**Background**

We make pneumatic components for builders of small assembly machines. Many of these machines already carry brackets and jaws drilled to one common pattern. We need a two-finger parallel air gripper that fits them, for picking up parts from outside or inside. We expect to sell 10,000 a year on our own lines, and will pay for tooling that this volume repays.

**Goals**

- Each finger travels 3 mm, both together, driven by air both ways.
- At 0.5 MPa each finger gives 34 N closing and 45 N opening, measured 70 mm from the mounting face.
- Payload 0.17 kg at 180 cycles a minute.
- Each finger bears a static 98 N along its length.
- Finger position repeats within 0.02 mm.
- Mass about 115 g, at most 140 g.
- Factory cost at most 45 euros.

**Constraints**

- Filtered air without oil, 0.1 to 0.7 MPa; -10 to 60 °C.
- At most 25 x 42 mm across, fittings excluded, with the fingers at any position.
- Rear face: recess for a 17 mm spigot (H9), 2 mm deep; two M4 threads on opposite corners of a 15 x 22 mm rectangle; hole for a 3 mm locating pin, 6.5 and 11 mm from the centre.
- Both broad sides: two M4 threads 24 mm apart, 24.5 mm from the rear, which also pass M3 bolts.
- One narrow side: two M4 threads 16 mm apart, 30 mm from the rear. The other: two M5 air ports.
- Fingertips 67.3 mm from the rear. Jaw faces 8 mm wide, 14.9 mm apart closed and 20.9 mm open, with two M3 threads 7 mm apart, the first 4 mm from the tip.
- Customers add their own 4 mm round cylinder switches to report open and closed.

# The design

**What the loads ask**

The payload weighs 0.17 x 9.81 = 1.7 N. Two jaws at 34 N with a friction of 0.1 hold 2 x 34 x 0.1 = 6.8 N, four times that, which leaves room for quick moves. At 0.7 MPa the rated forces grow by 1.4, to 48 N closing and 63 N opening. These act 20 mm beyond the finger guide, so the guide sees mostly a tilting moment.

**Getting 34 N from a small cylinder**

1. **One 16 mm bore, with the full piston area opening.** At 0.5 MPa it pushes with 0.5 x 201 = 100 N. An 8 mm rod leaves 151 mm² for closing, or 75 N. That 0.75 ratio matches the 34 and 45 N asked for. A 12 mm bore pushes with only 57 N, so even without losses its levers would give 33 N a finger.

2. **Two rocking levers turn the stroke by 90 degrees.** A wedge with the same strokes has flanks at 40 degrees. With 12 N of seal drag and a friction of 0.1, it closes with (75 - 12) / 2 / tan(40 + 6) = 30 N, which is too little. A longer stroke would cure that but lengthen the cylinder. Two opposed cylinders could drive the fingers directly, but they double the bores and piston seals and still need a link to keep the fingers together. That works against the cost target.

3. **Unequal lever arms.** The inner arm is 10.5 mm and the outer 9 mm. Equal arms would close with (75 - 12) / 2 = 32 N. These give 37 N before friction in the linkage.

4. **A 3.8 mm piston stroke.** It swings each lever 10.3 degrees either way and its ball 2 x 9 x sin 10.3 = 3.2 mm. The extra 0.2 mm takes up the play in fork, shaft and socket.

5. **Two identical levers share one roller.** Each fork is 1.5 mm thick and lies to one side, so both fit in the rod's 3.6 mm slot and straddle the same 2 mm needle roller. One lever mould serves both.

**Keeping the fingers straight**

6. **Balls, not a plain slide.** The lever pushes 2.5 mm below the raceways and the grip acts 21.2 mm above them. On a plain foot 15.2 mm long, the end reactions would be 34 x 23.7 / 15.2 = 53 N each. Friction of 0.1 would then take 11 N of the grip.

7. **Short rows that do not recirculate.** Each finger has two rows of eight 1.5 mm balls in 14 mm tracks. The balls take 12 mm and roll 1.6 mm, so the 2 mm left over is enough. Screwed stoppers close the tracks. Balls are picked from grades 0.002 mm apart until the finger runs without play.

8. **A separate hardened guide.** An end ball presses with an estimated 2,500 MPa at the rated grip and 3,000 MPa at top pressure. Aluminium cannot carry that, so guide and fingers are 420 stainless at 55 HRC, good for about 3,700 MPa. The raceways are gothic arches, touched at 45 degrees, so a finger's two rows together carry load up, down and to either side. Their grinding wheels are dressed to the arc, at some cost. Plain wheels would leave each arc as four flats within 0.007 mm, on which the ball pressures could about double, past what the steel bears.

**One body for cylinder, frame and switches**

9. **Extruded aluminium 6061-T6.** The section brings six round switch grooves with it. In steel the body, about 45 g in aluminium, would weigh some 130 g and break the mass limit. At 22 x 33 mm it keeps 1.2 mm between the bore and the nearest grooves, where the hoop stress is 0.7 x 8 / 1.2 = 5 MPa. The circlip's groove leaves only 0.3 mm there, outside the air seal; whether that holds the cap against 0.7 x 201 = 141 N must be worked out. If not, the switch grooves on the broad faces must move farther apart.

10. **The body is its own bearing.** A 25 µm hard coat gives piston and rod a hard surface without a liner or bush. The bore is cut at 16.03 mm and finishes at 16.005 mm; the rod bearing finishes at 8.005 mm around a 7.95 mm rod.

11. **A stainless 303 piston.** It carries a magnet ring for the switches, and a magnetic steel would short its field. Its O-ring is squeezed only 11%, for low drag at 0.1 MPa.

12. **Separate end stops.** A urethane bumper meets the front wall on opening, and a boss on the acetal rear cap meets the piston on closing. The boss leaves 0.8 mm around it for air to enter.

**Making 10,000 a year**

- Body: extruded, sawn, milled, bored, hard anodised.
- Guide: milled from flat bar, hardened, ground.
- Fingers and levers: metal injection moulded, hardened, then ground only where they fit or run. At 20,000 of each a year this saves milling T-shapes and forks from bar.
- Piston: turned, then cross drilled and slotted. Lever shafts: turned from drawn bar, hardened, ground centreless.
- Rear cap: turned, so no parting line crosses its seal groove.
- Ball stoppers: stamped from strip. Bumper: injection moulded.
- Bought: seals, magnet, circlip, roller, balls, pins and screws.

**Putting it together**

1. Fold the rod seal into the body, lips toward the piston.
2. Fit magnet, O-ring, bumper and roller to the piston; push it in from the rear.
3. Fit the cap with its O-ring, then the circlip.
4. Slide in the levers from the narrow faces, then their shafts; lock these with set screws.
5. Press two locating pins into the body.
6. On the bench, slide each finger into the guide with its inner stopper on, feed in the balls and fit the outer stopper.
7. Lower this unit so that the lever balls enter their sockets; tighten four M2.5 screws.

The finger unit comes off with those four screws. To change the piston seal, the levers must come out too. There are no cables inside, and tubes and valve belong to the machine.

**Check against the brief**

- Travel and jaw gaps: met, 3 mm a finger, 14.9 to 20.9 mm with the play taken up.
- Closing force: to be tested. The estimate after all friction is 34.5 N at the worst point of the stroke, a very thin margin. If it falls short, the levers need a shorter outer arm and the piston a longer stroke.
- Opening force: to be tested, estimated at about 48 N.
- Payload: met at a jaw friction of 0.1, if the closing force is confirmed.
- 180 cycles a minute: to be tested. The piston averages only 2 x 3.8 x 3 = 23 mm/s.
- 98 N along a finger: to be tested, because of the guide's thin walls beside its screw heads. The balls bear it: bunched to one end, the worst carries about 20 N, against an estimated 46 N at the rated grip. Each guide screw takes 49 N.
- Repeatability: to be tested; it rests on grading the balls.
- Mass: limit met by estimate, about 124 g, though 9 g over the aim, which the buyer has yet to accept; to be weighed.
- Cost: not costed; quotes must show whether it keeps to 45 euros. The extruded section, moulded fingers and levers, repeated pieces and bought seals serve it.
- Full stroke at 0.1 MPa, -10 to 60 °C, and air without oil: to be tested. A grease for seals, levers and balls is still to be chosen.
- Size across: met, 22 x 38 mm with the fingers fully open.
- Rear recess and pin hole: met, 17.025 mm (H9 allows 17.043) and 2 mm deep; 3 mm hole at 6.5 and 11 mm, which must be masked from the hard coat to keep its size.
- Fingertips: met, 67.3 mm from the rear.
- Jaw faces: the fingers are 8 mm wide, but their 0.8 mm edge radii leave only 6.4 mm flat. If customers' jaws need the full width, these radii must shrink.
- Mounting and jaw threads: met, though the two M4 threads on the narrow side run 0.6 mm into the corner bevels.
- Ports: to be tested. Beside each thread's mouth only about 0.6 mm of flat is left before the corner bevel, so a fitting's seal has little to sit on there. If it leaks, the ports must move inward.
- Switches: to be tested. They fit the grooves, but in the four on the broad faces they stand about 0.5 mm proud, so a flat bracket needs the grooves on its side empty; the opposite side takes two switches. The two narrow-face grooves get an estimated 1.8 mT and need sensitive switches. M3 through bolts also cross those two.

Two further weak spots stay open. The ball rows have no dust seals; machine builders must be asked how dusty their work is, and dusty work needs a cover over the guide. Only 0.35 mm of steel separates the screw counterbores from the raceway slits. Its stress must be calculated; if too high, the screws must move outward in a wider guide.

The grip is lost when air is vented, and a falling part can hurt someone. The instructions must therefore tell machine builders to fit a pilot-operated check valve at each port wherever that could happen, with a hand vent to release the jaws. Two tests must be done before release: how long our seals hold the trapped air, and whether the ground raceways bear their load.

design.py (build123d, millimetres) builds the pieces and their assembly, and ends with product, the parts list, where each made piece names the folder of its shop programs. Its other words: bodies: what moves as one, the first standing still; joins: how the copies of a body hold; joints: a tree, each at 0 in the pose drawn; flexible: thin and springy; stops: copies that meet at the end of a range; loops: pins that close a linkage; order: each copy with the way it comes from, and how far; show: about six seconds of the product at work; along: threaded on before the wire is fixed; carries: the load of its use; yearly: how many are made in a year; spec: the ratings, loads, sizes and flows of such a product; drives: what moves each axis; tools: tool points with their payload.

FILE: design.py
"""Two-finger parallel air gripper: 16 mm bore, double acting, 6 mm stroke.

It stands on its rear face. Z runs to the fingertips, Y along the finger travel; the ports face -Y.
"""
import math

from build123d import *


# Threads, ISO 261 coarse: diameter -> pitch
PITCH = {1.6: 0.35, 2.5: 0.45, 3: 0.5, 4: 0.7, 5: 0.8}
RUN_OUT = 2  # pitches of drilled hole under a blind thread
DRILL_POINT = 140
MOUTH = 0.15  # chamfer at a thread's mouth
LEAD_IN = 0.3  # chamfer where one piece enters another
EDGE = 0.2  # broken edge
SEAL_LEAD = 20  # degrees a side, on each cone that a seal rides over

# Body: the extruded section
BODY_T, BODY_W, BODY_H = 22, 33, 42.5
BROAD_FLAT, NARROW_FLAT = 30.6, 18.8  # what the corner bevels leave of the faces
CORNER_R = 0.4
SWITCH_D, SWITCH_LIP_R = 4.2, 0.1  # C-slots for 4 mm round cylinder switches, with room for the die's 0.15 and the coat
SWITCH_PITCH, BROAD_SINK = 12, 1.4
NARROW_SINK = 1.7  # through bolts cross these two slots: with switches in them, the body is mounted by its M4 threads

# Body: the cylinder, from the rear face; finished sizes
BORE = 16  # H7
SEAT_D, SEAT_END = 17, 3.7  # H9: the first 2 mm centre the gripper, the rest holds snap ring and cap
RING_Z, RING_GROOVE_D, RING_GROOVE_W = 2, 17.8, 1.1  # for a DIN 472 ring 17 x 1
ROD_BORE = 8  # H7
ROD_SEAL_Z, ROD_GROOVE_D, ROD_GROOVE_W = 22.4, 11, 2.5

# Body: the cylinder as cut and drawn. Hard anodising closes each size by 0.025: bore 16.005, rod bearing 8.005, seat 17.025
COAT_UM, COAT_ROOM, SEAT_ROOM = 25, 0.03, 0.05
BORE_CUT, ROD_BORE_CUT, SEAT_CUT = BORE + COAT_ROOM, ROD_BORE + COAT_ROOM, SEAT_D + SEAT_ROOM
RING_CUT_D, RING_CUT_W, ROD_GROOVE_CUT = RING_GROOVE_D + COAT_ROOM, RING_GROOVE_W + COAT_ROOM, ROD_GROOVE_D + COAT_ROOM

# Body: the lever room
SLOT_W, SLOT_FLOOR = 8.5, 29
ROD_ROOM_D = 10.5
SHAFT_HOLE, SHAFT_Y, SHAFT_Z = 3, 10.5, 37.3
SCREW_M, SCREW_X, SCREW_Y, SCREW_L, SCREW_TAP = 2.5, 8, 14, 10, 6
SET_M, SET_L, SET_X, SET_TAP = 2.5, 3, 7, 4.5
PIN_D, PIN_L, PIN_X, PIN_SUNK, PIN_HOLE = 3, 8, 7.8, 5, 2.98  # pressed in
SCREW_SPOTS = [(sx * SCREW_X, sy * SCREW_Y) for sx, sy in ((-1, -1), (1, -1), (1, 1), (-1, 1))]
SET_SPOTS = [(SET_X, -SHAFT_Y), (-SET_X, SHAFT_Y)]
PIN_SPOTS = [(-PIN_X, 0), (PIN_X, 0)]

# Body: mounting holes and ports
MOUNT_M = 4
REAR_SPOTS, REAR_TAP = [(7.5, -11), (-7.5, 11)], 8  # on a diagonal of 15 x 22
LOCATOR_SPOT, LOCATOR_D, LOCATOR_DEPTH = (-6.5, -11), 3, 3
CROSS_PITCH, CROSS_Z, CROSS_DRILL, CROSS_TAP = 24, 24.5, 3.4, 8
SIDE_PITCH, SIDE_Z, SIDE_TAP = 16, 30, 4.5
PORT_M, PORT_STUD = 5, 4  # M5 x 0.8 air ports, and the threaded length of a stock push-in fitting
PORT_TAP = PORT_STUD + 2  # the fitting seats on its seal before it meets the thread's end
OPEN_PORT, CLOSE_PORT = (-6, 8.5), (6, 19)  # x, z
PASSAGE_D, PASSAGE_DEPTH = 1.5, 12.5
REAM_SHORT = 0.6  # a reamer stops so far above the drill's cone
REAM_STOCK = 0.2  # on the diameter

# Guide, from its underside
GUIDE_W, GUIDE_L, GUIDE_H, GUIDE_CORNER_R = 21.4, 38, 7.5, 0.4
CHANNEL_W, CHANNEL_FLOOR, CHANNEL_R = 9, 2.5, 0.3
RACE_Z = 6.3
RELIEF_W, RELIEF_END = 0.4, 1.05  # slit in the root of each raceway, and its floor from the balls' centres
MARK_Z, MARK_W, MARK_DEPTH = 3.4, 0.4, 0.25  # fine groove along each side
WINDOW_L, WINDOW_W = 7.5, 4.5
SCREW_HOLE, COUNTERBORE_D, COUNTERBORE_DEPTH = 2.7, 4.7, 2.7
PIN_SLIP_D, PIN_SLIP_DEPTH = 3.05, 3.5

# Fingers: y from the jaw face outward, z from the sole
OVERALL, CLOSED_GAP, FINGER_STROKE = 67.3, 14.9, 3
FINGER_W, POST_T, POST_L, ROOT_R = 8, 5, 15, 0.5
FOOT_IN, FOOT_OUT = 6.9, 8.3
SOLE_GAP = 0.2
FINGER_EDGE_R, TIP_R = 0.8, 0.3
JAW_M, JAW_FIRST, JAW_PITCH = 3, 4, 7
SOCKET_D, SOCKET_DEPTH, SOCKET_MOUTH = 3.5, 4.5, LEAD_IN  # the lever's ball bears on the ground wall, above the mouth
SOLE_Z = BODY_H + CHANNEL_FLOOR + SOLE_GAP
FINGER_H = OVERALL - SOLE_Z
FOOT_H = FINGER_H - POST_L - ROOT_R
FINGER_RACE_Z = BODY_H + RACE_Z - SOLE_Z
JAW_HOLES_Z = [FINGER_H - JAW_FIRST, FINGER_H - JAW_FIRST - JAW_PITCH]
SOCKET_Y = SHAFT_Y - (CLOSED_GAP + FINGER_STROKE) / 2  # over the lever shaft at mid-stroke

# Balls in gothic-arch raceways, and their stoppers
# An end ball presses with 2500 MPa at the rated grip and with 3000 at top pressure; the raceways bear 3700 at their hardness
RACE_HRC = 55
BALL_D, BALLS = 1.5, 8  # a row is 2 shorter than its track, and rolls 1.6 along it
BALL_X = (FINGER_W + CHANNEL_W) / 4  # midway between finger and guide
ARCH_R, CONTACT_ANGLE = 0.52 * BALL_D, 45  # each flank is an arc that hugs the ball
STOPPER_T, STOPPER_H, STOPPER_EAR, STOPPER_R = 0.6, 4, 0.85, 0.3
STOPPER_HOLE, STOPPER_SINK_D, STOPPER_SEAT_H = 2.5, 3.3, STOPPER_H + 0.2
BALL_PITCH = (FOOT_IN + FOOT_OUT - 2 * STOPPER_T) / BALLS
STOP_M, STOP_L, STOP_HEAD, STOP_HEAD_H, STOP_TAP = 1.6, 3, 3, 1, 2.8  # ISO 7046 screw
STOP_RIM = STOP_HEAD_H - (STOP_HEAD - STOP_M) / 2
STOP_TOP = STOPPER_T - (STOPPER_SINK_D - STOP_HEAD) / 2 + STOP_RIM  # of the head, over the stopper's seat
STOP_MOUTH = 0.4  # clears the head's cone, so that it clamps the plate

# Levers: about the pivot, ball up, fork toward -Y
LEVER_OUT = 9  # shorter than the inner arm, which makes up for the seals' drag and the linkage's friction
LEVER_BALL_D, LEVER_BALL_TOP = SOCKET_D - 0.04, 1.2
NECK_D, ARM_ROOT_D, ARM_ROOT_Z = 2.2, 3.6, 2
HUB_D, HUB_W, BOSS_D, BOSS_W = 6.4, 4.4, 5.4, SLOT_W - 0.2
WEB_W, WEB_END = 3.2, 5.6
FORK_GAP, FORK_H, FORK_PAST, FORK_BACK, FORK_R = 0.2, 4.8, 1.7, 0.5, 0.5
SHAFT_D, SHAFT_L = SHAFT_HOLE - 0.03, 20

# Piston, from its rear face
OVERTRAVEL = 0.1  # at each end: takes up the play of fork, shaft and socket, so that the fingers make their full stroke
PISTON_STROKE, PISTON_L, ROLLER_Z = 3.8, 29.6, 27
PISTON_D, ROD_D = BORE - 0.1, ROD_BORE - 0.05
LAND = 1
SEAL_GROOVE_D, SEAL_GROOVE_W = 13.35, 2  # a light squeeze of 11%, so that it runs at 0.1 MPa
MAGNET_D, MAGNET_BORE, MAGNET_W, MAGNET_SPLIT = 15.4, 12, 2.5, 1
MAGNET_Z = 2 * LAND + SEAL_GROOVE_W
HEAD_L = MAGNET_Z + MAGNET_W + LAND
NOSE_D, NOSE_L = 7.5, 7  # the slotted end passes inside the rod seal's lip without touching it
CLEVIS_W, CLEVIS_DEPTH = 3.6, 6.5
HOLLOW_D, HOLLOW_DEPTH = 5, 19
ROLLER_D, ROLLER_L, ROLLER_HOLE, ROLLER_MOUTH = 2, 6.3, 1.98, 0.4  # pressed against a shoulder, which centres it
ROLLER_DEPTH, ROLLER_DRILL, KNOCK_OUT_D = (NOSE_D + ROLLER_L) / 2, 1.75, 1.2
FORK_SLOT = ROLLER_D + 0.12  # as sintered
BUMPER_D, BUMPER_BORE, BUMPER_T, BUMPER_GROOVE_W = 12, 7.2, 1.5, 1.6  # stretched over the rod into a groove
CLOSED_Z = SHAFT_Z - PISTON_STROKE / 2 - ROLLER_Z  # the piston's rear face, fingers closed
BORE_END = CLOSED_Z + PISTON_STROKE + HEAD_L + BUMPER_T

# Rear cap, snap ring and seals
RING_T, RING_BAND, RING_LUG, RING_HOLE, RING_GAP = 1, 2.1, 3.9, 1.7, 4.4
CAP_Z = RING_Z + RING_T
CAP_D, CAP_RIM = SEAT_D - 0.1, SEAT_END - CAP_Z  # the rim's cone stops on the bore's lead-in
SPIGOT_D, SPIGOT_END = BORE - 0.1, 4.6  # it seals in the bore, so that the gasket passes clear of the seat's mouth and the ring groove
CAP_BOSS_D, CAP_H = 9, CLOSED_Z - CAP_Z
GASKET_Z, GASKET_GROOVE_D, GASKET_GROOVE_W = 2.4, 14.4, 1.3
GASKET, PISTON_SEAL = (14, 1), (13, 1.5)  # O-rings: bore, cord
ROD_SEAL_H, ROD_SEAL_LIP = 2.2, 0.15

# Ratings
RATED_MPA, MOST_MPA, CYCLES_A_MINUTE = 0.5, 0.7, 180
PUSH_AREA = math.pi / 4 * BORE**2
PULL_AREA = PUSH_AREA - math.pi / 4 * ROD_BORE**2
OPEN_N, CLOSE_N, FINGER_LOAD_N, PAYLOAD_KG = 45, 34, 98, 0.17
GRIP_Z = BODY_H + GUIDE_H + 20  # the grip is rated on the user's jaws, 20 past the guide

LIFT = 0.6
SWING = math.degrees(math.atan(PISTON_STROKE / 2 / SHAFT_Y))
LEAN = math.degrees(math.atan((PISTON_STROKE / 2 - LIFT) / SHAFT_Y))  # of each lever, inward
PISTON_Z = CLOSED_Z + LIFT
LEVER_BALL_Y = SHAFT_Y - LEVER_OUT * math.sin(math.radians(LEAN))
LEVER_BALL_Z = SHAFT_Z + LEVER_OUT * math.cos(math.radians(LEAN))
JAW_Y = LEVER_BALL_Y - SOCKET_Y
OPENED = JAW_Y - CLOSED_GAP / 2
ROW_Y = JAW_Y + (FOOT_OUT - FOOT_IN) / 2
BALL_Z = BODY_H + RACE_Z

ON_FLOOR = (Align.CENTER, Align.CENTER, Align.MIN)
HANGING = (Align.CENTER, Align.CENTER, Align.MAX)


def point_length(d):
    """Length of a drill's point."""
    return d / 2 / math.tan(math.radians(DRILL_POINT / 2))


def lead_length(wide, narrow):
    """Length of a seal's lead-in between two diameters."""
    return (wide - narrow) / 2 / math.tan(math.radians(SEAL_LEAD))


def turned(outline):
    """A solid of revolution about Z through (radius, z) corners."""
    with BuildPart() as solid:
        with BuildSketch(Plane.XZ):
            Polygon(*outline, align=None)
        revolve(axis=Axis.Z)
    return solid.part


def blind_hole(d, depth, drill, drilled, mouth):
    """A hole down from z = 0: chamfered mouth, d as far as depth, then the pilot drill and its point."""
    return turned([(0, 0), (d / 2 + mouth, 0), (d / 2, -mouth), (d / 2, -depth), (drill / 2, -depth), (drill / 2, -drilled), (0, -drilled - point_length(drill))])


def tapped_hole(m, depth, mouth=MOUTH):
    return blind_hole(m, depth, m - PITCH[m], depth + RUN_OUT * PITCH[m], mouth)


def reamed_hole(d, depth, mouth=LEAD_IN):
    return blind_hole(d, depth, round(d - REAM_STOCK, 1), depth + REAM_SHORT, mouth)


def through_hole(d, length, mouth):
    """A hole down from z = 0, chamfered at both ends."""
    return turned([(0, 0), (d / 2 + mouth, 0), (d / 2, -mouth), (d / 2, mouth - length), (d / 2 + mouth, -length), (0, -length)])


def facing(normal, points):
    """Places on a face whose outward normal is given."""
    return [Plane(origin=point, z_dir=normal).location for point in points]


def body_section():
    """The extrusion: a bevelled rectangle with six switch grooves."""
    x, y = BODY_T / 2, BODY_W / 2
    half = [(NARROW_FLAT / 2, -y), (x, -BROAD_FLAT / 2), (x, BROAD_FLAT / 2), (NARROW_FLAT / 2, y)]
    grooves = [(sx * (x - BROAD_SINK), sy * SWITCH_PITCH / 2) for sx in (-1, 1) for sy in (-1, 1)] + [(0, sy * (y - NARROW_SINK)) for sy in (-1, 1)]
    with BuildSketch() as section:
        Polygon(*half, *[(-u, -v) for u, v in half], align=None)
        fillet(section.vertices(), CORNER_R)
        with Locations(*grooves):
            Circle(SWITCH_D / 2, mode=Mode.SUBTRACT)
        lips = [v for v in section.edges().filter_by(GeomType.LINE).vertices() if any(math.dist((v.X, v.Y), g) < SWITCH_D for g in grooves)]
        fillet(lips, SWITCH_LIP_R)
    return section.sketch


def cylinder_outline():
    """The room inside the body, from the rear: cap seat with ring groove, lead-in, bore, rod bearing with seal groove."""
    seat, bore, rod = SEAT_CUT / 2, BORE_CUT / 2, ROD_BORE_CUT / 2
    return [(0, 0), (seat + LEAD_IN, 0), (seat, LEAD_IN),
            (seat, RING_Z), (RING_CUT_D / 2, RING_Z), (RING_CUT_D / 2, RING_Z + RING_CUT_W), (seat, RING_Z + RING_CUT_W),
            (seat, SEAT_END), (bore, SEAT_END + lead_length(SEAT_CUT, BORE_CUT)),
            (bore, BORE_END), (rod + LEAD_IN, BORE_END), (rod, BORE_END + LEAD_IN),
            (rod, ROD_SEAL_Z), (ROD_GROOVE_CUT / 2, ROD_SEAL_Z), (ROD_GROOVE_CUT / 2, ROD_SEAL_Z + ROD_GROOVE_W), (rod, ROD_SEAL_Z + ROD_GROOVE_W),
            (rod, SLOT_FLOOR), (ROD_ROOM_D / 2, SLOT_FLOOR), (ROD_ROOM_D / 2, BODY_H), (0, BODY_H)]


def make_body():
    with BuildPart() as body:
        extrude(body_section(), BODY_H)
        add(turned(cylinder_outline()), mode=Mode.SUBTRACT)
        with Locations((0, 0, SLOT_FLOOR)):  # lever slot, between the two cheeks
            Box(SLOT_W, BODY_W, BODY_H - SLOT_FLOOR, align=ON_FLOOR, mode=Mode.SUBTRACT)

        # Rear face: mounting threads and locating hole
        with Locations(*facing((0, 0, -1), [(x, y, 0) for x, y in REAR_SPOTS])):
            add(tapped_hole(MOUNT_M, REAR_TAP), mode=Mode.SUBTRACT)
        with Locations(*facing((0, 0, -1), [(*LOCATOR_SPOT, 0)])):
            add(reamed_hole(LOCATOR_D, LOCATOR_DEPTH), mode=Mode.SUBTRACT)

        # Cheeks: guide screws, shaft set screws, parallel pins
        for spots, hole in ((SCREW_SPOTS, tapped_hole(SCREW_M, SCREW_TAP)), (SET_SPOTS, tapped_hole(SET_M, SET_TAP)), (PIN_SPOTS, reamed_hole(PIN_HOLE, PIN_SUNK))):
            with Locations(*[(x, y, BODY_H) for x, y in spots]):
                add(hole, mode=Mode.SUBTRACT)

        # Broad faces: lever shaft holes, and mounting holes tapped from both sides
        with Locations(*facing((1, 0, 0), [(BODY_T / 2, side * SHAFT_Y, SHAFT_Z) for side in (-1, 1)])):
            add(through_hole(SHAFT_HOLE, BODY_T, MOUTH), mode=Mode.SUBTRACT)
        for face in (-1, 1):
            with Locations(*facing((face, 0, 0), [(face * BODY_T / 2, side * CROSS_PITCH / 2, CROSS_Z) for side in (-1, 1)])):
                add(blind_hole(MOUNT_M, CROSS_TAP, CROSS_DRILL, BODY_T / 2, MOUTH), mode=Mode.SUBTRACT)

        # Far narrow face: mounting threads
        with Locations(*facing((0, 1, 0), [(side * SIDE_PITCH / 2, BODY_W / 2, SIDE_Z) for side in (-1, 1)])):
            add(tapped_hole(MOUNT_M, SIDE_TAP), mode=Mode.SUBTRACT)

        # Near narrow face: the ports, each with a drilling into its chamber
        with Locations(*facing((0, -1, 0), [(x, -BODY_W / 2, z) for x, z in (OPEN_PORT, CLOSE_PORT)])):
            add(tapped_hole(PORT_M, PORT_TAP), mode=Mode.SUBTRACT)
            Cylinder(PASSAGE_D / 2, PASSAGE_DEPTH, align=HANGING, mode=Mode.SUBTRACT)
    return body.part


def arch_centres(z, root_way):
    """Centres (x, z) of the upper and the lower flank of the raceway on the +X side, whose root points outward (1) or inward (-1)."""
    offset, angle = ARCH_R - BALL_D / 2, math.radians(CONTACT_ANGLE)
    return [(BALL_X - root_way * offset * math.cos(angle), z - flank * offset * math.sin(angle)) for flank in (1, -1)]


def raceway_section(z, root_way, stock=0.0):
    """Both ball tracks across X at height z: gothic arches, slit at the root. With stock: as moulded, before slitting and grinding."""
    upper, lower = arch_centres(z, root_way)
    with BuildSketch(Plane.XZ) as section:
        with Locations(upper):
            Circle(ARCH_R - stock)
        with Locations(lower):
            Circle(ARCH_R - stock, mode=Mode.INTERSECT)
        if not stock:
            with Locations((BALL_X + root_way * RELIEF_END / 2, z)):
                Rectangle(RELIEF_END, RELIEF_W)
        mirror(about=Plane.YZ)
    return section.sketch


def make_guide():
    with BuildPart() as guide:
        Box(GUIDE_W, GUIDE_L, GUIDE_H, align=ON_FLOOR)
        fillet(guide.edges().filter_by(Axis.Z), GUIDE_CORNER_R)
        chamfer(guide.edges().group_by(Axis.Z)[-1], EDGE)
        with Locations((0, 0, CHANNEL_FLOOR)):
            Box(CHANNEL_W, GUIDE_L, GUIDE_H, align=ON_FLOOR, mode=Mode.SUBTRACT)
        fillet(guide.edges().filter_by(Axis.Y).group_by(Axis.Z)[1], CHANNEL_R)
        extrude(raceway_section(RACE_Z, 1), GUIDE_L / 2, both=True, mode=Mode.SUBTRACT)
        with Locations((-GUIDE_W / 2, 0, MARK_Z), (GUIDE_W / 2, 0, MARK_Z)):
            Box(2 * MARK_DEPTH, GUIDE_L, MARK_W, mode=Mode.SUBTRACT)
        with BuildSketch():  # windows for the levers
            with Locations((0, -SHAFT_Y), (0, SHAFT_Y)):
                SlotOverall(WINDOW_L, WINDOW_W, rotation=90)
        extrude(amount=CHANNEL_FLOOR, mode=Mode.SUBTRACT)
        with Locations(*[(x, y, GUIDE_H) for x, y in SCREW_SPOTS]):
            CounterBoreHole(SCREW_HOLE / 2, COUNTERBORE_D / 2, COUNTERBORE_DEPTH)
        with Locations(*facing((0, 0, -1), [(x, y, 0) for x, y in PIN_SPOTS])):
            add(reamed_hole(PIN_SLIP_D, PIN_SLIP_DEPTH), mode=Mode.SUBTRACT)
    return guide.part


def finger_form(stock=0.0, draft=0.0):
    """The T of foot and post. The moulding has draft from its middle, and grinding stock on its sides, sole and jaw faces."""
    with BuildPart() as form:
        with BuildSketch(Plane.YZ) as side:
            Polygon((-FOOT_IN, -stock), (FOOT_OUT, -stock), (FOOT_OUT, FOOT_H), (POST_T + stock, FOOT_H), (POST_T + stock, FINGER_H),
                    (-stock, FINGER_H), (-stock, FOOT_H), (-FOOT_IN, FOOT_H), align=None)
            fillet(side.vertices().group_by(Axis.Y)[1].sort_by(Axis.X)[1:3], ROOT_R)
        extrude(amount=FINGER_W / 2 + stock, taper=draft)
        fillet(form.faces().sort_by(Axis.X)[-1].edges().filter_by_position(Axis.Z, FOOT_H - EDGE, FINGER_H - EDGE), FINGER_EDGE_R + 2 * stock)
        rim = form.faces().sort_by(Axis.X)[-1].edges().sort_by(Axis.Y)
        fillet([rim[0], rim[-1], rim.sort_by(Axis.Z)[-1]], TIP_R)  # runs on round both ends of the foot and round the tip
        mirror(about=Plane.YZ)
    return form.part


def make_finger():
    with BuildPart() as finger:
        add(finger_form())
        extrude(raceway_section(FINGER_RACE_Z, -1), FOOT_OUT, both=True, mode=Mode.SUBTRACT)
        for way, end in ((-1, -FOOT_IN), (1, FOOT_OUT)):  # a seat that keeps the stopper from turning, and its thread
            with Locations((0, end, FINGER_RACE_Z)):
                Box(FINGER_W, 2 * STOPPER_T, STOPPER_SEAT_H, mode=Mode.SUBTRACT)
            with Locations(*facing((0, way, 0), [(0, end - way * STOPPER_T, FINGER_RACE_Z)])):
                add(tapped_hole(STOP_M, STOP_TAP, STOP_MOUTH), mode=Mode.SUBTRACT)
        with Locations(*facing((0, 1, 0), [(0, POST_T, z) for z in JAW_HOLES_Z])):  # threads for the user's jaw
            add(through_hole(JAW_M, POST_T, MOUTH), mode=Mode.SUBTRACT)
        with Locations(*facing((0, 0, -1), [(0, SOCKET_Y, 0)])):  # socket for the lever's ball
            add(reamed_hole(SOCKET_D, SOCKET_DEPTH, SOCKET_MOUTH), mode=Mode.SUBTRACT)
    return finger.part


def stopper_outline():
    """A plate with a pointed ear at each side, which closes the ball track."""
    x, y = FINGER_W / 2, STOPPER_H / 2
    half = [(x, -y), (x, -STOPPER_EAR), (x + STOPPER_EAR, 0), (x, STOPPER_EAR), (x, y)]
    return half + [(-u, -v) for u, v in half]


def make_ball_stopper():
    with BuildPart() as stopper:
        with BuildSketch() as flat:
            Polygon(*stopper_outline(), align=None)
            fillet(flat.vertices(), STOPPER_R)
        extrude(amount=STOPPER_T)
        with Locations((0, 0, STOPPER_T)):
            CounterSinkHole(STOPPER_HOLE / 2, STOPPER_SINK_D / 2, counter_sink_angle=90)
    return stopper.part


def make_lever(stock=0.0):
    """With stock: the moulding, before its bore and ball are ground."""
    tip = SHAFT_Y + FORK_PAST
    neck_z = LEVER_OUT - math.sqrt(LEVER_BALL_D**2 - NECK_D**2) / 2 + EDGE
    arm = [(0, -HUB_D / 2 + EDGE), (0, HUB_D / 2 - EDGE), (-tip, FORK_H / 2), (-tip, -FORK_H / 2)]
    with BuildPart() as lever:
        with BuildSketch(Plane.YZ) as inner_arm:
            Polygon(*arm, align=None)
            with Locations((-tip, 0)):
                SlotCenterToCenter(2 * (FORK_PAST + FORK_BACK), FORK_SLOT, mode=Mode.SUBTRACT)
            fillet(inner_arm.vertices().group_by(Axis.X)[0], FORK_R)
        extrude(amount=WEB_W / 2, both=True)
        with Locations((FORK_GAP / 2, -WEB_END, 0)):  # halved, so that the two forks lie side by side in the rod
            Box(WEB_W, tip, HUB_D, align=(Align.MAX, Align.MAX, Align.CENTER), mode=Mode.SUBTRACT)
        Cylinder(HUB_D / 2, HUB_W, rotation=(0, 90, 0))
        Cylinder(BOSS_D / 2, BOSS_W, rotation=(0, 90, 0))  # centres the lever between the cheeks
        chamfer([e for e in lever.edges() if abs(e.center().X) > BOSS_W / 2 - EDGE], LEAD_IN)
        with Locations((0, 0, ARM_ROOT_Z)):  # outer arm
            Cone(ARM_ROOT_D / 2, NECK_D / 2, neck_z - ARM_ROOT_Z, align=ON_FLOOR)
        with Locations((0, 0, LEVER_OUT)):
            Sphere(LEVER_BALL_D / 2 + stock)
        split(bisect_by=Plane.XY.offset(LEVER_OUT + LEVER_BALL_TOP), keep=Keep.BOTTOM)
        with Locations(*facing((1, 0, 0), [(BOSS_W / 2, 0, 0)])):
            add(through_hole(SHAFT_HOLE - 2 * stock, BOSS_W, LEAD_IN + stock), mode=Mode.SUBTRACT)
    return lever.part


def pin(d, length, lead):
    with BuildPart() as solid:
        Cylinder(d / 2, length, align=ON_FLOOR)
        chamfer(solid.edges().filter_by(GeomType.CIRCLE), lead)
    return solid.part


def make_lever_shaft():
    return pin(SHAFT_D, SHAFT_L, LEAD_IN)


def ring(outer, bore, height):
    with BuildPart() as solid:
        Cylinder(outer / 2, height, align=ON_FLOOR)
        Hole(bore / 2)
    return solid.part


def piston_outline():
    """From the rear face to the rod's end, without the grooves. Only the two lands beside the seal touch the bore."""
    head, collar, rod, nose = PISTON_D / 2, MAGNET_D / 2, ROD_D / 2, NOSE_D / 2
    return [(head - LEAD_IN, 0), (head, LEAD_IN), (head, MAGNET_Z), (collar, MAGNET_Z + LAND), (collar, HEAD_L - LEAD_IN), (collar - LEAD_IN, HEAD_L),
            (rod, HEAD_L), (rod, PISTON_L - NOSE_L - lead_length(ROD_D, NOSE_D)), (nose, PISTON_L - NOSE_L), (nose, PISTON_L - LEAD_IN), (nose - LEAD_IN, PISTON_L)]


def make_piston():
    with BuildPart() as piston:
        with BuildSketch(Plane.XZ):
            Polygon((0, 0), *piston_outline(), (0, PISTON_L), align=None)
        revolve(axis=Axis.Z)
        for z, d, width in ((LAND, SEAL_GROOVE_D, SEAL_GROOVE_W), (MAGNET_Z, MAGNET_BORE, MAGNET_W), (HEAD_L, BUMPER_BORE, BUMPER_GROOVE_W)):
            with Locations((0, 0, z)):
                add(ring(BORE, d, width), mode=Mode.SUBTRACT)
        add(turned([(0, 0), (HOLLOW_D / 2, 0), (HOLLOW_D / 2, HOLLOW_DEPTH), (0, HOLLOW_DEPTH + point_length(HOLLOW_D))]), mode=Mode.SUBTRACT)  # lightens the rod
        with Locations((0, 0, PISTON_L)):  # slot for the two forks
            Box(CLEVIS_W, ROD_BORE, CLEVIS_DEPTH, align=HANGING, mode=Mode.SUBTRACT)
        with Locations(*facing((1, 0, 0), [(NOSE_D / 2, 0, ROLLER_Z)])):  # the roller's seat, with a knock-out hole through its shoulder
            add(blind_hole(ROLLER_HOLE, ROLLER_DEPTH, KNOCK_OUT_D, NOSE_D, ROLLER_MOUTH), mode=Mode.SUBTRACT)
            with Locations((0, 0, -ROLLER_DEPTH)):
                Cone(0, ROLLER_DRILL / 2, point_length(ROLLER_DRILL), align=HANGING, mode=Mode.SUBTRACT)
    return piston.part


def make_bumper():
    return ring(BUMPER_D, BUMPER_BORE, BUMPER_T)


def cap_outline():
    """From the rear face to the boss that stops the piston, without the groove."""
    rim, spigot = CAP_D / 2, SPIGOT_D / 2
    return [(rim, 0), (rim, CAP_RIM), (spigot, CAP_RIM + lead_length(CAP_D, SPIGOT_D)), (spigot, SPIGOT_END - LEAD_IN), (spigot - LEAD_IN, SPIGOT_END),
            (CAP_BOSS_D / 2 + CAP_H - SPIGOT_END, SPIGOT_END), (CAP_BOSS_D / 2, CAP_H)]


def make_rear_cap():
    with BuildPart() as cap:
        with BuildSketch(Plane.XZ):
            Polygon((0, 0), *cap_outline(), (0, CAP_H), align=None)
        revolve(axis=Axis.Z)
        with Locations((0, 0, GASKET_Z)):
            add(ring(SEAT_D, GASKET_GROOVE_D, GASKET_GROOVE_W), mode=Mode.SUBTRACT)
    return cap.part


# Bought parts
def make_o_ring(bore, cord, groove_d):
    """As it lies, stretched onto the floor of its groove."""
    with BuildPart() as o_ring:
        Torus((bore + groove_d) / 4 + cord / 2, cord / 2)
    return o_ring.part


def make_rod_seal():
    """A U-cup, lips down toward the pressure and spread past rod and groove."""
    inner, outer = ROD_BORE / 2, ROD_GROOVE_D / 2
    middle, lip = (inner + outer) / 2, ROD_SEAL_LIP
    return turned([(inner, ROD_SEAL_H), (inner, ROD_SEAL_H / 2), (inner - lip, 2 * lip), (inner + lip, 0), (middle - 2 * lip, 0), (middle, ROD_SEAL_H / 2),
                   (middle + 2 * lip, 0), (outer - lip, 0), (outer + lip, 2 * lip), (outer, ROD_SEAL_H / 2), (outer, ROD_SEAL_H)])


def make_magnet():
    with BuildPart() as magnet:
        add(ring(MAGNET_D, MAGNET_BORE, MAGNET_W))
        with Locations((0, -MAGNET_D / 2, 0)):  # split, so that it opens over the piston's collar
            Box(MAGNET_SPLIT, MAGNET_BORE, MAGNET_W, align=ON_FLOOR, mode=Mode.SUBTRACT)
    return magnet.part


def make_snap_ring():
    """As it lies, sprung out against the floor of its groove."""
    outer = RING_CUT_D / 2
    reach, across = outer - RING_LUG + RING_HOLE, RING_GAP / 2 + RING_HOLE
    turn = math.asin(across / reach)
    with BuildPart() as snap_ring:
        with BuildSketch() as flat:
            Circle(outer + RING_BAND)
            with Locations((0, -0.2 * RING_BAND)):  # the ring thins toward its lugs
                Circle(outer - 0.8 * RING_BAND, mode=Mode.SUBTRACT)
            with Locations(Rot(0, 0, math.degrees(turn)) * Pos(-RING_GAP / 4, -outer)):
                Rectangle(2 * RING_HOLE + RING_GAP / 2, 2 * RING_LUG)
            mirror(about=Plane.YZ)
            Circle(outer, mode=Mode.INTERSECT)
            Rectangle(RING_GAP, 2 * outer, align=(Align.CENTER, Align.MAX), mode=Mode.SUBTRACT)
            fillet(flat.vertices(), 0.2 * RING_BAND)
            with Locations(*[(side * across, -reach * math.cos(turn)) for side in (-1, 1)]):
                Circle(RING_HOLE / 2, mode=Mode.SUBTRACT)
        extrude(amount=RING_T)
    return snap_ring.part


def make_ball():
    with BuildPart() as ball:
        Sphere(BALL_D / 2)
    return ball.part


def make_guide_screw(head_d=4.5, key=2, socket=1.4, mouth=2.5, floor=0.4):
    with BuildPart() as screw:
        Cylinder(head_d / 2, SCREW_M, align=ON_FLOOR)
        fillet(screw.edges().sort_by(Axis.Z)[-1], LEAD_IN)
        Cylinder(SCREW_M / 2, SCREW_L, align=HANGING)
        chamfer(screw.edges().sort_by(Axis.Z)[0], LEAD_IN)
        with BuildSketch(Plane.XY.offset(SCREW_M)):
            RegularPolygon(key / 2, 6, major_radius=False)
        extrude(amount=-socket, mode=Mode.SUBTRACT)
        for z, d, depth in ((SCREW_M, mouth, mouth / 2), (SCREW_M - socket, key - EDGE, floor)):  # the socket's chamfer and its hollow floor
            with Locations((0, 0, z)):
                Cone(0, d / 2, depth, align=HANGING, mode=Mode.SUBTRACT)
    return screw.part


def make_set_screw(key=1.3, socket=1.2):
    with BuildPart() as screw:
        Cylinder(SET_M / 2, SET_L, align=HANGING)
        chamfer(screw.edges().sort_by(Axis.Z)[0], LEAD_IN)
        with BuildSketch():
            RegularPolygon(key / 2, 6, major_radius=False)
        extrude(amount=-socket, mode=Mode.SUBTRACT)
    return screw.part


def make_stopper_screw(cross=1.6, wing=0.4, recess=0.8):
    r = STOP_M / 2
    with BuildPart() as screw:
        add(turned([(0, 0), (STOP_HEAD / 2, 0), (STOP_HEAD / 2, -STOP_RIM), (r, -STOP_HEAD_H), (r, EDGE - STOP_L), (r - EDGE, -STOP_L), (0, -STOP_L)]))
        for plane in (Plane.XZ, Plane.YZ):  # cross recess H0
            with BuildSketch(plane):
                Polygon((-cross / 2, 0), (-wing / 2, -recess), (wing / 2, -recess), (cross / 2, 0), align=None)
            extrude(amount=wing / 2, both=True, mode=Mode.SUBTRACT)
    return screw.part


# The near half of the mechanism is the far half turned about Z
HALVES = [Rot(0, 0, 180), Rot(0, 0, 0)]
STOPPER_PLACES = [half * Location((0, JAW_Y + end - way * STOPPER_T, BALL_Z), (-90 * way, 0, 0)) for half in HALVES for way, end in ((-1, -FOOT_IN), (1, FOOT_OUT))]
BALL_PLACES = [half * Location((side * BALL_X, ROW_Y + (k - (BALLS - 1) / 2) * BALL_PITCH, BALL_Z)) for half in HALVES for side in (-1, 1) for k in range(BALLS)]

if __name__ == "__main__":
    finger, lever, shaft, stopper, ball = make_finger(), make_lever(), make_lever_shaft(), make_ball_stopper(), make_ball()
    guide_screw, set_screw, stopper_screw, parallel_pin = make_guide_screw(), make_set_screw(), make_stopper_screw(), pin(PIN_D, PIN_L, LEAD_IN)
    assembly = Compound(children=[
        Location((0, 0, 0)) * make_body(),  # Body-1
        Location((0, 0, ROD_SEAL_Z + ROD_GROOVE_W - ROD_SEAL_H)) * make_rod_seal(),  # Rod seal-1
        Location((0, 0, PISTON_Z)) * make_piston(),  # Piston-1
        Location((0, 0, PISTON_Z + LAND + SEAL_GROOVE_W / 2)) * make_o_ring(*PISTON_SEAL, SEAL_GROOVE_D),  # Piston seal-1
        Location((0, 0, PISTON_Z + MAGNET_Z), (0, 0, 90)) * make_magnet(),  # Magnet-1
        Location((0, 0, PISTON_Z + HEAD_L)) * make_bumper(),  # Bumper-1
        Location((-ROLLER_L / 2, 0, PISTON_Z + ROLLER_Z), (0, 90, 0)) * pin(ROLLER_D, ROLLER_L, EDGE),  # Needle roller-1
        Location((0, 0, CAP_Z)) * make_rear_cap(),  # Rear cap-1
        Location((0, 0, CAP_Z + GASKET_Z + GASKET_GROOVE_W / 2)) * make_o_ring(*GASKET, GASKET_GROOVE_D),  # Gasket-1
        Location((0, 0, RING_Z)) * make_snap_ring(),  # Snap ring-1
        *[half * Location((0, SHAFT_Y, SHAFT_Z), (LEAN, 0, 0)) * lever for half in HALVES],  # Lever
        *[half * Location((-SHAFT_L / 2, SHAFT_Y, SHAFT_Z), (0, 90, 0)) * shaft for half in HALVES],  # Lever shaft
        *[Location((x, y, SHAFT_Z + SHAFT_D / 2 + SET_L)) * set_screw for x, y in SET_SPOTS],  # Set screw
        *[Location((x, y, BODY_H - PIN_SUNK)) * parallel_pin for x, y in PIN_SPOTS],  # Parallel pin
        Location((0, 0, BODY_H)) * make_guide(),  # Guide-1
        *[Location((x, y, BODY_H + GUIDE_H - COUNTERBORE_DEPTH)) * guide_screw for x, y in SCREW_SPOTS],  # Guide screw
        *[half * Location((0, JAW_Y, SOLE_Z)) * finger for half in HALVES],  # Finger
        *[place * stopper for place in STOPPER_PLACES],  # Ball stopper
        *[place * Location((0, 0, STOP_TOP)) * stopper_screw for place in STOPPER_PLACES],  # Stopper screw
        *[place * ball for place in BALL_PLACES],  # Ball
    ])


def copies(name, first, last):
    return [f"{name}-{n}" for n in range(first, last + 1)]


SIDES = [("near", 1, -1), ("far", 2, 1)]  # name, number of its copies, sign of y
FORK_WAY = {s: [0, s * math.cos(math.radians(LEAN)), math.sin(math.radians(LEAN))] for _, _, s in SIDES}
UP, DOWN = [0, 0, 1], [0, 0, -1]
CLOSED, OPEN = -LIFT, PISTON_STROKE - LIFT


def finger_steps(name, n, s):
    """A finger with its inner stopper slides into the guide; the balls follow in pairs, then the outer stopper."""
    out, inward, first = [0, s, 0], [0, -s, 0], 2 * BALLS * (n - 1) + 1
    return [{"group": f"{name} finger", "steps": [{"put": [f"Finger-{n}"]},
                                                  {"put": [f"Ball stopper-{2 * n - 1}"], "from": inward, "travel": 5},
                                                  {"put": [f"Stopper screw-{2 * n - 1}"], "from": inward, "travel": 6}]},
            {"put": [f"@{name} finger"], "from": out, "travel": 25},
            *[{"put": [f"Ball-{first + k}", f"Ball-{first + BALLS + k}"], "from": out, "travel": 22} for k in range(BALLS)],
            {"put": [f"Ball stopper-{2 * n}"], "from": out, "travel": 8},
            {"put": [f"Stopper screw-{2 * n}"], "from": out, "travel": 10}]


# Supply: air at 0.1 to 0.7 MPa from the machine's 5/2 valve. The rear port opens the fingers, the front port closes them.
# There is nothing electric inside; the magnet works optional switches in the body's grooves (with through bolts, those of the broad faces).
product = {
    "name": "Parallel pneumatic gripper, 16 mm bore",
    "yearly": 10000,
    "pieces": {
        "Body": {"folder": "body", "material": "aluminium 6061-T6", "finish": "anodised aluminium"},
        "Guide": {"folder": "guide", "material": "stainless steel 420", "finish": "stainless steel"},
        "Finger": {"folder": "finger", "material": "stainless steel 420", "finish": "stainless steel"},
        "Lever": {"folder": "lever", "material": "stainless steel 420", "finish": "stainless steel"},
        "Lever shaft": {"folder": "lever_shaft", "material": "stainless steel 420", "finish": "stainless steel"},
        "Piston": {"folder": "piston", "material": "stainless steel 303", "finish": "stainless steel"},
        "Rear cap": {"folder": "rear_cap", "material": "acetal (POM)", "finish": "black plastic"},
        "Ball stopper": {"folder": "ball_stopper", "material": "stainless steel 304", "finish": "stainless steel"},
        "Bumper": {"folder": "bumper", "material": "TPU", "finish": "#d9a441 plastic"},
        "Magnet": {"bought": "cylinder piston magnet 15.4 x 12 x 2.5, split ring of NBR-bonded ferrite, magnetised along its axis", "material": "rubber NBR",
                   "finish": "#4a3b35 rubber", "grams": 0.64},
        "Piston seal": {"bought": "ORING 13x1.5", "material": "rubber NBR"},
        "Gasket": {"bought": "ORING 14x1", "material": "rubber NBR"},
        "Rod seal": {"bought": "pneumatic rod seal 8 x 11 x 2.2, NBR u-cup, 10 bar", "material": "rubber NBR", "finish": "black rubber", "grams": 0.1},
        "Snap ring": {"bought": "bore circlip DIN 472 17 x 1, groove 17.8 x 1.1", "material": "spring steel", "finish": "nickel", "grams": 0.65, "flexible": True},
        "Needle roller": {"bought": "needle roller NRB 2 x 6.3, hardened", "material": "bearing steel 100Cr6", "finish": "ground steel", "grams": 0.15},
        "Ball": {"bought": "BALL 1.5"},
        "Parallel pin": {"bought": "ISO2338 3x8", "finish": "stainless steel"},
        "Guide screw": {"bought": "ISO4762 M2.5x10", "finish": "stainless steel"},
        "Set screw": {"bought": "ISO4026 M2.5x3"},
        "Stopper screw": {"bought": "countersunk screw with cross recess ISO 7046 M1.6 x 3", "material": "stainless steel 304", "finish": "stainless steel", "grams": 0.06,
                          "threads": [{"male": True, "d": STOP_M, "pitch": PITCH[STOP_M], "from": [0, 0, -STOP_HEAD_H], "to": [0, 0, -STOP_L]}]},
    },
    "bodies": {
        "frame": ["Body-1", "Guide-1"],
        "piston": ["Piston-1", "Piston seal-1", "Magnet-1", "Bumper-1", "Needle roller-1"],
        **{f"{name} lever": [f"Lever-{n}"] for name, n, _ in SIDES},
        **{f"{name} finger": [f"Finger-{n}", *copies("Ball stopper", 2 * n - 1, 2 * n), *copies("Stopper screw", 2 * n - 1, 2 * n),
                              *copies("Ball", 2 * BALLS * (n - 1) + 1, 2 * BALLS * n)] for name, n, _ in SIDES},
    },
    # Guide, set and stopper screws go in with medium thread locker
    "joins": [["Needle roller-1", "Piston-1", "press"], *[[p, "Body-1", "press"] for p in copies("Parallel pin", 1, 2)]],
    "joints": [
        {"name": "piston", "type": "slide", "on": "frame", "moves": "piston", "at": [0, 0, ROD_SEAL_Z], "axis": UP, "range": [CLOSED, OPEN]},
        *[{"name": f"{name} lever", "type": "hinge", "on": "frame", "moves": f"{name} lever", "at": [0, s * SHAFT_Y, SHAFT_Z], "axis": [-s, 0, 0],
           "range": [LEAN - SWING, LEAN + SWING]} for name, _, s in SIDES],
        *[{"name": f"{name} finger", "type": "slide", "on": "frame", "moves": f"{name} finger", "at": [0, s * ROW_Y, BALL_Z], "axis": [0, s, 0],
           "range": [-OVERTRAVEL - OPENED, FINGER_STROKE + OVERTRAVEL - OPENED]} for name, _, s in SIDES],
    ],
    "loops": [
        *[{"between": [f"{name} lever", "piston"], "type": "slot", "at": [0, 0, PISTON_Z + ROLLER_Z], "axis": [1, 0, 0], "along": FORK_WAY[s]} for name, _, s in SIDES],
        *[{"between": [f"{name} finger", f"{name} lever"], "type": "slot", "at": [0, s * LEVER_BALL_Y, LEVER_BALL_Z], "axis": [1, 0, 0], "along": UP} for name, _, s in SIDES],
    ],
    "stops": [{"joint": "piston", "at": CLOSED, "between": ["Piston-1", "Rear cap-1"]}, {"joint": "piston", "at": OPEN, "between": ["Bumper-1", "Body-1"]}],
    "drives": [{"joint": "piston", "by": ["Body-1", "Piston-1"], "rated": int(RATED_MPA * PUSH_AREA), "peak": int(MOST_MPA * PUSH_AREA),
                "speed": 2 * PISTON_STROKE * CYCLES_A_MINUTE / 60, "brake": False}],
    "tools": [{"on": "Finger-1", "at": [0, -JAW_Y, GRIP_Z], "payload_kg": PAYLOAD_KG}],
    "order": [
        {"put": ["Body-1"]},
        {"put": ["Rod seal-1"], "from": DOWN, "travel": 30},
        {"group": "piston", "steps": [
            {"put": ["Piston-1"]},
            {"put": ["Magnet-1"], "from": UP, "travel": 30},
            {"put": ["Piston seal-1"], "from": DOWN, "travel": 6},
            {"put": ["Bumper-1"], "from": UP, "travel": 26},
            {"put": ["Needle roller-1"], "from": [1, 0, 0], "travel": 14}]},
        {"put": ["@piston"], "from": DOWN, "travel": 45},
        {"group": "cap", "steps": [{"put": ["Rear cap-1"]}, {"put": ["Gasket-1"], "from": UP, "travel": 8}]},
        {"put": ["@cap"], "from": DOWN, "travel": 14},
        {"put": ["Snap ring-1"], "from": DOWN, "travel": 8},
        *[{"put": [f"Lever-{n}"], "from": FORK_WAY[s], "travel": 24} for _, n, s in SIDES],
        {"put": copies("Lever shaft", 1, 2), "from": [-1, 0, 0], "travel": 26},
        {"put": copies("Set screw", 1, 2), "from": UP, "travel": 14},
        {"put": copies("Parallel pin", 1, 2), "from": UP, "travel": 14},
        {"group": "guide unit", "steps": [{"put": ["Guide-1"]}, *[step for side in SIDES for step in finger_steps(*side)]]},
        {"put": ["@guide unit"], "from": UP, "travel": 15},
        {"put": copies("Guide screw", 1, 4), "from": UP, "travel": 32},
    ],
    "show": [{"move": {"piston": OPEN}, "seconds": 1.2}, {"move": {"piston": CLOSED}, "seconds": 1.2},
             *[{"move": {"piston": end}, "seconds": 0.5} for end in (OPEN, CLOSED, OPEN, CLOSED, OPEN)], {"move": {"piston": 0}, "seconds": 1}],
    "carries": [{"on": [f"Finger-{n}"], "newtons": FINGER_LOAD_N} for _, n, _ in SIDES],
    "spec": {
        "size": [BODY_T, GUIDE_L, OVERALL],
        "grams": 115,
        "mates": [["Body-1", "M5"], ["Body-1", "M4"], ["Finger-1", "M3"], ["Finger-2", "M3"]],
        "work": [{"drive": "piston", "by": "fluid", "out": f"{name} finger", "travel": FINGER_STROKE, "newtons": grip, "rated": int(RATED_MPA * area)}
                 for name, _, _ in SIDES for grip, area in ((OPEN_N, PUSH_AREA), (CLOSE_N, PULL_AREA))],
        "loads": [{"in": "Body-1", "bar": 10 * MOST_MPA},
                  *[{"on": f"Finger-{n}", "newtons": OPEN_N * MOST_MPA / RATED_MPA, "way": [0, -s, 0], "at": [0, s * (JAW_Y + POST_T), GRIP_Z]} for _, n, s in SIDES],
                  *[{"on": f"Finger-{n}", "newtons": CLOSE_N * MOST_MPA / RATED_MPA, "way": [0, s, 0], "at": [0, s * JAW_Y, GRIP_Z]} for _, n, s in SIDES]],
        "flows": [{"of": "air", "bar": 10 * MOST_MPA, "in": [x, 1 - BODY_W / 2, z], "out": [0, BORE / 2 - 1, chamber], "bore": 1}
                  for (x, z), chamber in ((OPEN_PORT, CLOSED_Z - EDGE), (CLOSE_PORT, BORE_END - 1))],
    },
}
